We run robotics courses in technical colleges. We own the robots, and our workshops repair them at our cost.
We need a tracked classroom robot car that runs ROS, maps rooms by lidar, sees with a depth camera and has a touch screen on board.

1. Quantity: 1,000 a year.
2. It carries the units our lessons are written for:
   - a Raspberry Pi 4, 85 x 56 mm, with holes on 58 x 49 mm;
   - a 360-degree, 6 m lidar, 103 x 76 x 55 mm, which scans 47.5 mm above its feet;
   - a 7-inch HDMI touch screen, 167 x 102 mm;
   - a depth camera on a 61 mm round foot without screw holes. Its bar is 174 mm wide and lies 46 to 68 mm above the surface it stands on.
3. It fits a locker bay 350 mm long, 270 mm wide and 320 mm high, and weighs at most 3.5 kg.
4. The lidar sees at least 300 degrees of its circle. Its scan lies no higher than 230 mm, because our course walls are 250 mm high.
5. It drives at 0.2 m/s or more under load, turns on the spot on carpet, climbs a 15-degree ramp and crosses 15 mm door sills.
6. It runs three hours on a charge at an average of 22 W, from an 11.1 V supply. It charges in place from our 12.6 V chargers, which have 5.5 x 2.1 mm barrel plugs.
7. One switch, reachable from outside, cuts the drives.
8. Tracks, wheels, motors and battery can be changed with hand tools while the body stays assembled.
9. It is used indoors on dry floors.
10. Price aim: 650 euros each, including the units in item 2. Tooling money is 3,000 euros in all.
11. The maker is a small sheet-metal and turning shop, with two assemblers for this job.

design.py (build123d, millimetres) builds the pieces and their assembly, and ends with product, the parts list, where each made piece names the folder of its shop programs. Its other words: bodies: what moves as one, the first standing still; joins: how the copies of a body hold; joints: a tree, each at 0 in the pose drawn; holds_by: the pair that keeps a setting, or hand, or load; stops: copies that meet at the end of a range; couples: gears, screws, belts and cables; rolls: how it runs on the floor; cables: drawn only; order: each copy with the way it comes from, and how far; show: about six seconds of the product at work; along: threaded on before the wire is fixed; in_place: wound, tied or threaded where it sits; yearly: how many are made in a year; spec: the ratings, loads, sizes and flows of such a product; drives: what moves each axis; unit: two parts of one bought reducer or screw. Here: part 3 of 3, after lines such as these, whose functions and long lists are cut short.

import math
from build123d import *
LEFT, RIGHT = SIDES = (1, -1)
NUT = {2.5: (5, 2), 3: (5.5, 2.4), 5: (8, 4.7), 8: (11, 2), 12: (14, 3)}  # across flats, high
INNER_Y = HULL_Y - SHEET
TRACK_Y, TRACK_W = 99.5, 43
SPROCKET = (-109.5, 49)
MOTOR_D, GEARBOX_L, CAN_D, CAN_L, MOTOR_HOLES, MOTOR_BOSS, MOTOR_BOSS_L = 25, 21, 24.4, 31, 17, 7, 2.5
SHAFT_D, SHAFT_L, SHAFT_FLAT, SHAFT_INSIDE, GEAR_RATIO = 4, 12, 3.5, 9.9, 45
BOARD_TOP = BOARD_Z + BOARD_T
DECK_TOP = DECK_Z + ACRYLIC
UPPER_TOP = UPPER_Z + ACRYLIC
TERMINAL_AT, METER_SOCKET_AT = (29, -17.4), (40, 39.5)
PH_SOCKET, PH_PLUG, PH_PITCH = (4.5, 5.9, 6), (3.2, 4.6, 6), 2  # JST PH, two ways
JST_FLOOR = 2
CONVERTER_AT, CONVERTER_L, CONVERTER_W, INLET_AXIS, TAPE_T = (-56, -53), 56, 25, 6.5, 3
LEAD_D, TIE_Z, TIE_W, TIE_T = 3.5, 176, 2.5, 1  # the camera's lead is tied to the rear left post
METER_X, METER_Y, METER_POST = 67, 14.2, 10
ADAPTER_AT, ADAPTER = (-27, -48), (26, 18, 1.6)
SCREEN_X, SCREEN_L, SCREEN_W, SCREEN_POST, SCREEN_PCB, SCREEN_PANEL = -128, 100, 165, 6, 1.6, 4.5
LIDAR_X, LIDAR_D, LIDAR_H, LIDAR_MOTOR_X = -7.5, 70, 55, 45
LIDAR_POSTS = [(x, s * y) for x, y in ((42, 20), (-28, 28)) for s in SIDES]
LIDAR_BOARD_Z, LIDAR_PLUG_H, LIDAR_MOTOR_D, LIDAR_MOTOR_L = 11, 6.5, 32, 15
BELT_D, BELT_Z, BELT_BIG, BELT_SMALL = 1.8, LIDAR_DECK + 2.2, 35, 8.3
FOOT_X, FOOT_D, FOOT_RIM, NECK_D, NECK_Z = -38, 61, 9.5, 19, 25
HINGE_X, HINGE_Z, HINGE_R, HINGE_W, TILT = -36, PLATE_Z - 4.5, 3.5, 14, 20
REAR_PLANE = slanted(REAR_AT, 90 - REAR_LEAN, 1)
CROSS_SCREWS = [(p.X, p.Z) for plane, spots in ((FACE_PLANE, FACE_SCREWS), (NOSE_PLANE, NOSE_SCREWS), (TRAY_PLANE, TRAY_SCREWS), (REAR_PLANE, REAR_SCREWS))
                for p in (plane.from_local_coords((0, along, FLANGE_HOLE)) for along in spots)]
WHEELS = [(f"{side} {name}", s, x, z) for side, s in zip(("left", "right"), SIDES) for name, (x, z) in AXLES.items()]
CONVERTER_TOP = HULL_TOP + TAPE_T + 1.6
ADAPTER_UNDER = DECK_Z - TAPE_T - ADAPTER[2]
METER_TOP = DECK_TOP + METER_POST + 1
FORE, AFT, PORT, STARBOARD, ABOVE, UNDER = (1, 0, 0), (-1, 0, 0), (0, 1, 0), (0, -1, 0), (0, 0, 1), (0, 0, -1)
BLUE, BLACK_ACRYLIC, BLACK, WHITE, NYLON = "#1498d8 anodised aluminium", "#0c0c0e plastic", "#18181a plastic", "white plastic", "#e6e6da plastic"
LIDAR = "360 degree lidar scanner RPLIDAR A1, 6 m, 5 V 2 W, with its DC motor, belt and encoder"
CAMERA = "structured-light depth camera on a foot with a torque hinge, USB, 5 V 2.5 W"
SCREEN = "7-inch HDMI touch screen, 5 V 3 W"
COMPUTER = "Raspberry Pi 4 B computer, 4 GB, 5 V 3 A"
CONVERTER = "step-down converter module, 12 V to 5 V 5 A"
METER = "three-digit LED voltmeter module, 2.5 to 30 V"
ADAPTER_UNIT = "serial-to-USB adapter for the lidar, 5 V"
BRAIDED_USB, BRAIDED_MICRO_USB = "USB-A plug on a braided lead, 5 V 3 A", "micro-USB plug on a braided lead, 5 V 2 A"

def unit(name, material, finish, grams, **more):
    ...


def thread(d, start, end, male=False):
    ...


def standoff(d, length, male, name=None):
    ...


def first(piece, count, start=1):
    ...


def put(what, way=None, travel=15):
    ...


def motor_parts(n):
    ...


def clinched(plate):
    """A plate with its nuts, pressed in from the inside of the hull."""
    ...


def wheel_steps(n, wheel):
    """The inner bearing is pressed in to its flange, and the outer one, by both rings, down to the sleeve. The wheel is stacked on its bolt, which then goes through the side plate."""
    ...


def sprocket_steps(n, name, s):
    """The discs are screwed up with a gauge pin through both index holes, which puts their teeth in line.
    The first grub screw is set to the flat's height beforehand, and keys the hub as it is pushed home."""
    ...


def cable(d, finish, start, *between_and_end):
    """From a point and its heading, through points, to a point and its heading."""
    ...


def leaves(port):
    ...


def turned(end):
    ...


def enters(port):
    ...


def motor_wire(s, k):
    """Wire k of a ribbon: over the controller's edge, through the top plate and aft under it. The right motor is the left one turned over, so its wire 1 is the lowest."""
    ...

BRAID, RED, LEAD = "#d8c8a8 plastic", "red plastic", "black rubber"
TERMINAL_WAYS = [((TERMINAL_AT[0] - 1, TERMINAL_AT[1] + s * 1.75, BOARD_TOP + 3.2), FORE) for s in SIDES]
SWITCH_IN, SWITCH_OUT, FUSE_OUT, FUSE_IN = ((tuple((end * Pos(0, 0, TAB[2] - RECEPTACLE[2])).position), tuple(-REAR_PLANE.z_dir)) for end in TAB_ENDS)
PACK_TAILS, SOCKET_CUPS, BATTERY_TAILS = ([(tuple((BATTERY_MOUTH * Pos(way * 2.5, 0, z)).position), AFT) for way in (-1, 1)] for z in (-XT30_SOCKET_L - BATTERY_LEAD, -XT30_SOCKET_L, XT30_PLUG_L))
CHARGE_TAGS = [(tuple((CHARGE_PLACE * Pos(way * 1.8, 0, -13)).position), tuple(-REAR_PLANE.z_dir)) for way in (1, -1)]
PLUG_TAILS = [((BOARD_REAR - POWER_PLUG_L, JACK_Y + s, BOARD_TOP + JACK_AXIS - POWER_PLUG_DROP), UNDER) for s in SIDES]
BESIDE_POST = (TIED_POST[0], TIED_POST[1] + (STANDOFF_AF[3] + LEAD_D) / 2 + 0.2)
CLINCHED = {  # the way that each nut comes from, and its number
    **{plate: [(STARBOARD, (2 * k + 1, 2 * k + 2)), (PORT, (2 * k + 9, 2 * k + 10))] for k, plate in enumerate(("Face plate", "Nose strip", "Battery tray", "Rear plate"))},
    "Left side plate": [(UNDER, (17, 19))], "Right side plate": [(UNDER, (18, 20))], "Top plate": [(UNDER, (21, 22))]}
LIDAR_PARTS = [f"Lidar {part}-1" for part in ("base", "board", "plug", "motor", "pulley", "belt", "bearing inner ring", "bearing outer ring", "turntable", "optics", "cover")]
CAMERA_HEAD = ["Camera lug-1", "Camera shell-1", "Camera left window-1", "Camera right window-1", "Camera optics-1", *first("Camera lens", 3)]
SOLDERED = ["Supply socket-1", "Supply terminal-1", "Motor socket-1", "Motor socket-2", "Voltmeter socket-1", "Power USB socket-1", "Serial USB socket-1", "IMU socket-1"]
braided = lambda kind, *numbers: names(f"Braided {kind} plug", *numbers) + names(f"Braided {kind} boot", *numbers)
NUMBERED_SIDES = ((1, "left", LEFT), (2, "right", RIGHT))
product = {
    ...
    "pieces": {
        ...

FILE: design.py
        "Charge socket": unit("DC barrel socket 5.5 x 2.1, panel, M8 x 1, 12.6 V 3 A", "brass", "nickel", 3, threads=[thread(8, (0, 0, 0), (0, 0, -8), True)]),
        "Charge socket nut": unit("panel nut M8 x 1", "brass", "nickel", 1, threads=[thread(8, (0, 0, 0), (0, 0, NUT[8][1]))]),
        "Supply socket": unit("DC barrel socket PJ-063BH, 5.5 x 2.5, 24 V 8 A", "PBT", BLACK, 3),
        "Supply terminal": unit("screw terminal, 2 ways, 3.5 mm, 10 A", "PA6", "#58b878 plastic", 1.5),
        "Motor socket": unit("JST XH header, 6 ways, 3 A", "PA6", WHITE, 0.8),
        "Motor plug": unit("JST XH plug, 6 ways, 3 A", "PA6", WHITE, 0.6),
        "Voltmeter socket": unit("JST PH header, 2 ways, 2 A", "PA6", WHITE, 0.2),

        "Voltmeter plug": unit("JST PH plug, 2 ways, 2 A", "PA6", WHITE, 0.1),
        "Power USB socket": unit("USB-A socket for boards, 3 A", "brass", "nickel", 2),
        "Serial USB socket": unit("micro-USB socket for boards", "brass", "nickel", 0.3),
        "IMU socket": unit("pin socket, 8 ways, 2.54 mm", "PBT", BLACK, 0.7),
        "IMU module": unit("nine-axis inertial sensor module, I2C, 3.3 V", "FR4", "#1c3f8f plastic", 2),
        "Computer board": unit(COMPUTER, "FR4", "#1d7a3a plastic", 18),
        "Computer chips": unit(COMPUTER, "epoxy", BLACK, 8),
        "Computer ports": unit(COMPUTER, "steel", "nickel", 20),
        "Converter tape": unit("double-sided foam tape, 3 mm", "foam", "black foam", 0.6),
        "Converter board": unit(CONVERTER, "FR4", "#23232c plastic", 5),
        "Converter terminal": unit(CONVERTER, "PA6", "#3550d8 plastic", 2),
        "Converter capacitor": unit(CONVERTER, "aluminium", "aluminium", 1.2),
        "Converter coil": unit(CONVERTER, "ferrite", "grey plastic", 5),
        "Converter inlet": unit(CONVERTER, "PBT", BLACK, 2),
        "Converter outlet": unit(CONVERTER, "brass", "nickel", 2),
        "Lidar base": unit(LIDAR, "ABS", BLACK, 44, threads=[thread(2.5, (x, y, 0), (x, y, 7)) for x, y in LIDAR_POSTS]),
        "Lidar board": unit(LIDAR, "FR4", "#121614 plastic", 13),
        "Lidar plug": unit(LIDAR, "PA6", WHITE, 1),
        "Lidar motor": unit(LIDAR, "steel", "zinc steel", 42),
        "Lidar pulley": unit(LIDAR, "acetal (POM)", BLACK, 2),
        "Lidar belt": unit(LIDAR, "rubber", "black rubber", 1, flexible=True),
        "Lidar bearing inner ring": unit(LIDAR, "bearing steel 100Cr6", "steel", 3),
        "Lidar bearing outer ring": unit(LIDAR, "bearing steel 100Cr6", "steel", 4),
        "Lidar turntable": unit(LIDAR, "ABS", BLACK, 22),
        "Lidar optics": unit(LIDAR, "aluminium", "dark grey paint", 24),
        "Lidar cover": unit(LIDAR, "ABS", "#222224 plastic", 14),
        "Adapter tape": unit("double-sided foam tape, 3 mm", "foam", "black foam", 0.2),
        "Adapter board": unit(ADAPTER_UNIT, "FR4", BLACK, 3),
        "Adapter socket": unit(ADAPTER_UNIT, "brass", "nickel", 0.3),
        "Voltmeter board": unit(METER, "FR4", "#1d7a3a plastic", 1.5),
        "Voltmeter display": unit(METER, "PC", WHITE, 2.5),
        "Voltmeter segments": unit(METER, "epoxy", "#c01820 plastic", 0.1),
        "Screen post": standoff(3, SCREEN_POST, False, name=SCREEN),
        "Screen board": unit(SCREEN, "FR4", "#20262e plastic", 70),
        "Screen frame": unit(SCREEN, "steel", "stainless steel", 125),
        "Screen bezel": unit(SCREEN, "glass", BLACK_ACRYLIC, 12),
        "Screen cell": unit(SCREEN, "glass", "#d42a0c plastic", 50),
        "Screen HDMI socket": unit(SCREEN, "brass", "nickel", 1.5),
        "Screen USB socket": unit(SCREEN, "brass", "nickel", 0.3),
        "Camera foot": unit(CAMERA, "ABS", BLACK_ACRYLIC, 110),
        "Camera tape": unit("double-sided foam tape, 2 mm", "foam", "black foam", 0.7),
        "Camera lug": unit(CAMERA, "ABS", BLACK, 3),
        "Camera shell": unit(CAMERA, "aluminium", "#dcdde0 paint", 70),
        "Camera left window": unit(CAMERA, "acrylic", BLACK_ACRYLIC, 3),
        "Camera right window": unit(CAMERA, "acrylic", BLACK_ACRYLIC, 3),
        "Camera optics": unit(CAMERA, "aluminium", "#55575c paint", 55),
        "Camera lens": unit(CAMERA, "glass", "#0a1418 plastic", 0.1),
        "Braided USB plug": unit(BRAIDED_USB, "aluminium", "#c8ab8c paint", 6),
        "Braided USB boot": unit(BRAIDED_USB, "PVC", WHITE, 0.5),
        "Braided micro plug": unit(BRAIDED_MICRO_USB, "aluminium", "#c8ab8c paint", 3),
        "Braided micro boot": unit(BRAIDED_MICRO_USB, "PVC", WHITE, 0.3),
        "USB-C plug": unit("USB-C plug on a braided lead, 5 V 3 A", "aluminium", "#c8ab8c paint", 3),
        "Black USB plug": unit("USB-A plug, moulded on its lead, 5 V 2 A", "PVC", BLACK, 6),
        "Touch plug": unit("micro-USB plug, moulded on its lead, 5 V 2 A", "PVC", BLACK, 3),
        "HDMI plug": unit("HDMI plug, moulded on its lead", "PVC", BLACK, 9),
        "Micro HDMI plug": unit("micro-HDMI plug, moulded on its lead", "PVC", BLACK, 4),
        "Supply plug": unit("angled DC barrel plug 5.5 x 2.5, moulded on a 1.3 mm2 pair, 8 A", "PVC", BLACK, 5),
    },
    "bodies": {
        "hull": ["Right side plate-1"],
        **{f"{side} sprocket": [*(f"{piece}-{n}" for piece in ("Gearmotor shaft", "Sprocket hub", "Inner sprocket disc", "Outer sprocket disc", "Hub washer", "Hub screw, thread lock")), *first("Grub screw, thread lock", 2, 2 * n - 1),
                                *first("Sprocket post", 3, 3 * n - 2), *first("Sprocket screw, thread lock", 3, 3 * n - 2), *first("Sprocket screw, thread lock", 3, 3 * n + 4)] for n, side, _ in NUMBERED_SIDES},
        **{f"{side} rotor": [f"Gearmotor rotor-{n}"] for n, side, _ in NUMBERED_SIDES},
        **{name: [f"Wheel-{n}", *first("Bearing outer ring", 2, 2 * n - 1)] for n, (name, *_) in enumerate(WHEELS, 1)},
        "lidar head": ["Lidar turntable-1", "Lidar bearing outer ring-1", "Lidar optics-1", "Lidar cover-1"],
        "lidar pulley": ["Lidar pulley-1"],
        "camera": CAMERA_HEAD,
    },
    "joins": [
        *([f"Bearing outer ring-{k}", f"Wheel-{(k + 1) // 2}", "press"] for k in range(1, 2 * len(WHEELS) + 1)),
        *([f"Clinch nut-{n}", plate + "-1", "press"] for plate, rows in CLINCHED.items() for _, numbers in rows for n in numbers),
        *([part, "Controller board-1", "solder"] for part in SOLDERED),
        # The strips are glued to tray and pack, and part between their hooks and loops
        *([strip, other, "glue"] for strip in first("Battery strip", 2) for other in ("Battery tray-1", "Battery-1")),
        ["Converter tape-1", "Top plate-1", "glue"], ["Converter tape-1", "Converter board-1", "glue"],
        ["Adapter tape-1", "Main deck-1", "glue"], ["Adapter tape-1", "Adapter board-1", "glue"],
        ["Camera tape-1", "Upper deck-1", "glue"], ["Camera tape-1", "Camera foot-1", "glue"],
        ["Main switch-1", "Rear plate-1", "snap"], ["Cable tie-1", "Upper post-3", "tie"], ["Battery strap-1", "Battery-1", "tie"], ["Battery strap-1", "Battery tray-1", "tie"],
        # Plugs are held by their sockets' contact springs and pull out by hand
        *([plug, socket, "press"] for plug, socket in (
            ("Battery plug-1", "Battery socket-1"), ("IMU module-1", "IMU socket-1"), ("Motor plug-1", "Motor socket-1"), ("Motor plug-2", "Motor socket-2"), ("Supply plug-1", "Supply socket-1"),
            ("Voltmeter plug-1", "Voltmeter socket-1"), *zip(first("Push-on terminal", 4), 2 * ["Main switch-1"] + 2 * ["Fuse holder-1"]),
            *((plug, "Computer ports-1") for plug in ("Braided USB plug-1", "Braided USB plug-2", "Black USB plug-1", "Black USB plug-2", "USB-C plug-1", "Micro HDMI plug-1")),
            ("Braided USB plug-3", "Power USB socket-1"), ("Braided USB plug-4", "Converter outlet-1"), ("Braided micro plug-1", "Serial USB socket-1"),
            ("Braided micro plug-2", "Adapter socket-1"), ("Braided micro plug-3", "Screen USB socket-1"), ("Touch plug-1", "Screen USB socket-2"), ("HDMI plug-1", "Screen HDMI socket-1"))),
    ],
    "joints": [
        *({"name": f"{side} {part}", "type": "hinge", "on": "hull", "moves": f"{side} {part}", "at": [SPROCKET[0], s * y, SPROCKET[1]], "axis": [0, 1, 0]}
          for _, side, s in NUMBERED_SIDES for part, y in (("sprocket", TRACK_Y), ("rotor", INNER_Y - GEARBOX_L))),
        *({"name": name, "type": "hinge", "on": "hull", "moves": name, "at": [x, s * TRACK_Y, z], "axis": [0, 1, 0]} for name, s, x, z in WHEELS),
        {"name": "lidar head", "type": "hinge", "on": "hull", "moves": "lidar head", "at": [LIDAR_X, 0, DECK_TOP + BELT_Z], "axis": [0, 0, 1]},
        {"name": "lidar pulley", "type": "hinge", "on": "hull", "moves": "lidar pulley", "at": [LIDAR_X + LIDAR_MOTOR_X, 0, DECK_TOP + BELT_Z], "axis": [0, 0, 1]},
        # The camera plate keeps the bar from tilting down
        {"name": "camera tilt", "type": "hinge", "on": "hull", "moves": "camera", "at": [HINGE_X, 0, HINGE_Z], "axis": [0, -1, 0], "range": [0, TILT], "holds_by": ["Camera foot-1", "Camera lug-1"]},
    ],
    "stops": [{"joint": "camera tilt", "at": at, "between": ["Camera lug-1", "Camera foot-1"]} for at in (0, TILT)],
    "couples": [
        # The gearbox's spur stages are not drawn, and both discs of a sprocket drive its track
        *({"follows": f"{side} rotor", "drive": f"{side} sprocket", "ratio": GEAR_RATIO, "between": [f"Gearmotor rotor-{n}", f"Gearmotor shaft-{n}"], "unit": True} for n, side, _ in NUMBERED_SIDES),
        *({"follows": name, "drive": f"{side} sprocket", "between": [f"Wheel-{k}", f"{'Outer' if k % 2 else 'Inner'} sprocket disc-{n}"], "belt": f"Track-{n}"}
          for n, side, s in NUMBERED_SIDES for k, (name, on, *_) in enumerate(WHEELS, 1) if on == s),
        {"follows": "lidar pulley", "drive": "lidar head", "between": ["Lidar pulley-1", "Lidar turntable-1"], "belt": "Lidar belt-1"},
    ],
    # The road wheels run on the tracks, not on the floor; both sprockets drive, and it steers by their difference in speed
    "rolls": {"along": [1, 0, 0], "wheels": [[name, f"Wheel-{n}"] for n, (name, *_) in enumerate(WHEELS, 1) if "road" in name], "driven_by": "left rear road wheel"},
    "drives": [
        # The peak is the stall torque at the bridges' 2.9 A; the rated torque and the lidar's torques are estimates
        *({"joint": f"{side} sprocket", "by": [f"Gearmotor case-{n}", f"Gearmotor rotor-{n}"], "rated": 0.2, "peak": 0.57, "speed": 780} for n, side, _ in NUMBERED_SIDES),
        {"joint": "lidar head", "by": ["Lidar motor-1", "Lidar pulley-1"], "rated": 0.004, "peak": 0.012, "speed": 3600},
    ],
    # Rails
    #   11.1 V (12.6 full): battery -> XT30 plug -> slow 5 A fuse -> main switch -> supply plug -> controller. It takes 4 A at rated torque, and 7.6 A while both motors start or stall.
    #   Plug, socket, the controller's fuse and its reverse-polarity switch are rated for 8 A or more. The 5 A fuse guards the wires against a short, and stays whole at a stall.
    #   The main switch cuts the drives, and there is no other stop button. The charge socket, for a 12.6 V charger, branches off between fuse and switch.
    #   This loom is made up at the bench; it pushes on to the tabs of fuse and switch, and ends in the XT30 and the supply plug.
    #   Its two charge leads are soldered to the socket's tags and sleeved once the socket is fast in the rear plate, before that plate goes into the hull.
    #   5.1 V 3 A: the controller's step-down converter -> its USB-A socket -> computer, which feeds lidar (0.4 A), camera (0.5 A) and touch panel by USB.
    #   5 V 5 A: converter module, fed from the controller's terminal by a pair that is clamped before the deck goes on -> screen (0.6 A).
    #   3.3 V 0.1 A: the controller's regulator -> microcontroller, encoders, inertial module.
    # Loads
    #   Left and right motor, 1.1 A rated and 3 A at stall: one DRV8874 bridge each, wires 1 and 6 of its ribbon; Hall encoder: timer inputs, wires 2 to 5.
    #   Each bridge reports its current to the microcontroller, which stops a motor that takes over 1.5 A for a second. Should it fail to, a resettable fuse in the motor's lead
    #   (1.1 A hold, 1.95 A trip) opens at the 2.3 to 2.9 A of a stall.
    #   Lidar and its motor: seven-way lead to the adapter, braided USB lead to the computer. Camera: its own USB lead. Voltmeter: a pair with a JST PH plug, to the controller.
    # The USB and HDMI leads are sold with their plugs; the cores of each are drawn as one
    "cables": [
        *(motor_wire(s, k - 2.5) for s in SIDES for k in range(6)),
        cable(3, BRAID, leaves("controller power"), (47, -80, 108), (33, -68, 104), (20, -52, 101), (-2, -43, 100), (-28, -36, 100), (-58, -36.5, 100), (-72, -36.5, 103), (-86, -46, 114), (-102, -53, 118), (-108, -42, 116), enters("computer power")),
        cable(3, BRAID, leaves("converter"), (-120, -56, 106), (-134, -60, 112), (-143, -49, 119), (-132, -38, 126), (-120, -48, 126), (-114, -63, 120), (-100, -68, 117), enters("screen power")),
        cable(3, BRAID, leaves("controller serial"), (48, 78, 109), (35, 67, 109), (21, 46, 111), (20.5, 30, 111.6), enters("computer usb 2")),
        cable(3, BRAID, leaves("adapter"), (19, -43, 136), (22, -28, 126), (20.5, -10, 114), enters("computer usb 1")),
        cable(4, LEAD, leaves("computer video"), (-64, -50, 116), (-80, -68, 117), (-104, -72, 116), (-118, -58, 113), (-106, -45, 110), enters("screen video")),
        cable(3, LEAD, leaves("screen touch"), (-79, -22, 118), (-50, -21, 117), (-10, -19, 120), (11, -18, 120), (20.5, -8.5, 120), enters("computer usb 3")),
        cable(LEAD_D, LEAD, ((FOOT_X - FOOT_D / 2, 0, UPPER_TOP + 6), AFT), (-88, 4, 221), (-103, 19, 215), (-97, 46, 206), (-80, 63, 199),
              (*BESIDE_POST, TIE_Z + 5), (*BESIDE_POST, TIE_Z - 5), (-69, 72, 156), (-59, 73, 141), (-30, 58, 132), (8, 42, 122), (22, 30, 120), enters("computer usb 4")),
        *(cable(1, WHITE, ((LIDAR_X + 4 + 2.5 * k, -30, DECK_TOP + LIDAR_BOARD_Z - LIDAR_PLUG_H), UNDER), (2.5 * k - 9, -27 - 1.1 * k, 143), (2.5 * k - 24, -27 - 1.1 * k, 141),
                ((ADAPTER_AT[0] - 4 + 2.5 * k, ADAPTER_AT[1] + 9, ADAPTER_UNDER - 2.5), STARBOARD)) for k in range(-3, 4)),
        *(cable(1, colour, ((LIDAR_X + LIDAR_MOTOR_X - LIDAR_MOTOR_D / 2, k, DECK_TOP + LIDAR_BOARD_Z + 5), AFT), ((LIDAR_X + 20, k, DECK_TOP + LIDAR_BOARD_Z + 1.2), UNDER)) for colour, k in ((RED, 1), (LEAD, -1))),
        *(cable(1.4, colour, ((METER_X + 6.5, 8 + k, METER_TOP - 0.5), FORE), (82, 7 + k, 155), (81, -1 + k, 145), (66, -13 + k, 141), (47 + k, -6 + k, 139), (41 + k, 20, 137), (41 + k, 36, 129),
                ((METER_SOCKET_AT[0] + PH_PITCH / 2 + k, METER_SOCKET_AT[1], BOARD_TOP + JST_FLOOR + PH_PLUG[2] - 1.5), UNDER)) for colour, k in ((RED, 0), (LEAD, -PH_PITCH))),
        *(cable(1.6, colour, (way[0], AFT), (14, way[0][1], 108), (-2, -24 + k, 103), (-12, -45 + k, 103), ((CONVERTER_AT[0] + 25, CONVERTER_AT[1] - 7 + 2.5 * k, CONVERTER_TOP + 3.2), AFT))
          for colour, k, way in zip((RED, LEAD), (1, -1), TERMINAL_WAYS)),
        *(cable(2, colour, *ends) for colour, *ends in zip((RED, LEAD), PACK_TAILS, SOCKET_CUPS)),
        cable(2, RED, BATTERY_TAILS[0], (-50, -28, 60), (-82, -24, 66), (-97, -8, 68), FUSE_IN),
        cable(2, RED, turned(FUSE_OUT), (-100, 2, 72), (-98, -10, 77), (-106, -23, 74), SWITCH_IN),
        cable(2, RED, PLUG_TAILS[0], (2, -27.5, 87), (-20, -30, 85), (-60, -35, 83), (-100, -34, 72), SWITCH_OUT),
        cable(2, LEAD, PLUG_TAILS[1], (3, -30.5, 87), (-14, -37, 83), (-31, -41, 76), (-33, -38, 63), turned(BATTERY_TAILS[1])),
        cable(1.6, RED, turned(FUSE_OUT), (-101, 7, 70), (-102, 19, 72), (-118, 28, 72), CHARGE_TAGS[1]),
        cable(1.6, LEAD, BATTERY_TAILS[1], (-50, -33, 60), (-80, -29, 71), (-93, -12, 83), (-98, 15, 82), (-115, 31, 77), CHARGE_TAGS[0]),
    ],
    "order": [
        *clinched("Left side plate"), put(motor_parts(1), STARBOARD, 20), put(first("Motor screw, thread lock", 2), PORT),
        *({"group": plate.lower(), "steps": clinched(plate)} for plate in ("Face plate", "Nose strip", "Battery tray")),
        {"group": "tail", "steps": [*clinched("Rear plate"), put(["Main switch-1", "Fuse holder-1", "Charge socket-1"], -REAR_PLANE.z_dir, 35),
                                    put(["Fuse holder nut-1", "Charge socket nut-1"], REAR_PLANE.z_dir, 35), put(first("Push-on terminal", 4), REAR_PLANE.z_dir, 8)]},
        *(put("@" + group, STARBOARD) for group in ("face plate", "battery tray", "tail")), put("@nose strip", UNDER), put(first("Hull screw, thread lock", len(CROSS_SCREWS)), PORT),
        {"group": "right side", "steps": [*clinched("Right side plate"), put(motor_parts(2), PORT, 20), put(first("Motor screw, thread lock", 2, 3), STARBOARD)]},
        put("@right side", STARBOARD, 65), put(first("Hull screw, thread lock", len(CROSS_SCREWS), len(CROSS_SCREWS) + 1), STARBOARD),
        *(step for n, wheel in enumerate(WHEELS, 1) for step in wheel_steps(n, wheel)),
        *(step for n, side, s in NUMBERED_SIDES for step in sprocket_steps(n, side + " sprocket set", s)),
        # The pack goes over the tray's rear lip; later it comes out the same way, and down through the open belly
        put(first("Battery strip", 2), ABOVE, 70), {"put": ["Battery-1"], "path": [[0, 0, 7], [-15, 0, 0], [0, 0, 60]]}, {"put": ["Battery strap-1"], "in_place": "tied"},
        put("Battery socket-1", ABOVE, 45), put("Battery plug-1", AFT, 8),
        {"group": "controller", "steps": [put("Controller board-1"), put(SOLDERED, ABOVE), put("IMU module-1", ABOVE)]},
        {"group": "hull top", "steps": [
            *clinched("Top plate"), put("Window edging-1", ABOVE, 5), put(first("Board post", 4) + first("Computer post", 4), ABOVE), put(first("Post nut, thread lock", 4) + first("Computer nut, thread lock", 4), UNDER),
            put("@controller", ABOVE), put(first("Board screw, thread lock", 2) + first("Front post", 2), ABOVE),
            put(["Computer board-1", "Computer chips-1", "Computer ports-1"], ABOVE), put(first("Computer screw, thread lock", 4), ABOVE), put("Converter tape-1", ABOVE),
            put(["Converter board-1", *first("Converter terminal", 2), *first("Converter capacitor", 2), "Converter coil-1", "Converter inlet-1", "Converter outlet-1"], ABOVE, 20)]},
        put("@hull top", ABOVE, 30), put(first("Top screw, thread lock", 4), ABOVE), put(first("Post spacer", 2), ABOVE), put(first("Rear post", 2), ABOVE),
        # With the hull top still open, the leads from the hull are plugged in, and the lower end of each lead that goes up; its other end hangs out at the side
        put(first("Motor plug", 2), ABOVE), put("Supply plug-1", AFT, 10), put(braided("micro", 1), PORT, 10), put(braided("USB", 3), STARBOARD, 10),
        put(braided("USB", 1, 2) + ["Black USB plug-1"], FORE, 10), put(["USB-C plug-1", "Micro HDMI plug-1"], STARBOARD, 7.5), put(braided("USB", 4), AFT, 10),
        {"group": "deck", "steps": [
            put("Main deck-1"), put(LIDAR_PARTS, ABOVE), put(first("Lidar screw, nylon patch", 4), UNDER),
            put(first("Voltmeter post", 2) + first("Upper post", 4), ABOVE), put(first("Voltmeter post screw, nylon patch", 2) + first("Upper post screw, nylon patch", 4), UNDER),
            put(["Voltmeter board-1", "Voltmeter display-1", "Voltmeter segments-1"], ABOVE), put(first("Voltmeter screw, nylon patch", 2), ABOVE),
            put("Adapter tape-1", UNDER), put(["Adapter board-1", "Adapter socket-1"], UNDER)]},
        put("@deck", ABOVE, 20), put(first("Front deck screw, nylon patch", 2) + first("Rear deck screw, nylon patch", 2), ABOVE),
        # The upper ends follow from the open sides: each of their sockets lies near an edge of the deck
        put(braided("micro", 2), FORE, 10), put("Voltmeter plug-1", ABOVE, 8),
        put([*first("Screen post", 4), "Screen board-1", "Screen frame-1", "Screen bezel-1", "Screen cell-1", "Screen HDMI socket-1", *first("Screen USB socket", 2)], ABOVE, 70),
        put(first("Screen screw, nylon patch", 4), UNDER, 10), put(["HDMI plug-1", "Touch plug-1", *braided("micro", 3)], UNDER, 9),
        {"group": "camera clamp", "steps": [put("Camera plate-1"), put(first("Camera post", 2), UNDER), put(first("Camera post screw, nylon patch", 2, 3), ABOVE)]},
        {"group": "camera deck", "steps": [
            put("Upper deck-1"), put("Camera tape-1", ABOVE), put(["Camera foot-1", *CAMERA_HEAD], ABOVE), put("@camera clamp", FORE, 40), put(first("Camera post screw, nylon patch", 2), UNDER)]},
        put("@camera deck", ABOVE, 20), put(first("Upper post screw, nylon patch", 4, 5), ABOVE), put("Black USB plug-2", FORE, 10), {"put": ["Cable tie-1"], "in_place": "tied"},
        {"put": first("Track", 2), "in_place": "wound"},  # laid round the wheels, closed with its last pin, and its slack set at the idler
    ],
    "show": [
        {"move": {"left sprocket": 720, "right sprocket": 720, "lidar head": 900}, "seconds": 2.5, "steady": True},
        {"move": {"camera tilt": TILT, "lidar head": 1170}, "seconds": 0.75, "steady": True},
        {"move": {"camera tilt": 0, "lidar head": 1440}, "seconds": 0.75, "steady": True},
        {"move": {"left sprocket": 0, "right sprocket": 0, "lidar head": 2160}, "seconds": 2, "steady": True},
    ],
    "spec": {"size": [322, 242, 300], "grams": 3100, "volts": 11.1, "watts": 22, "run_hours": 3},
}
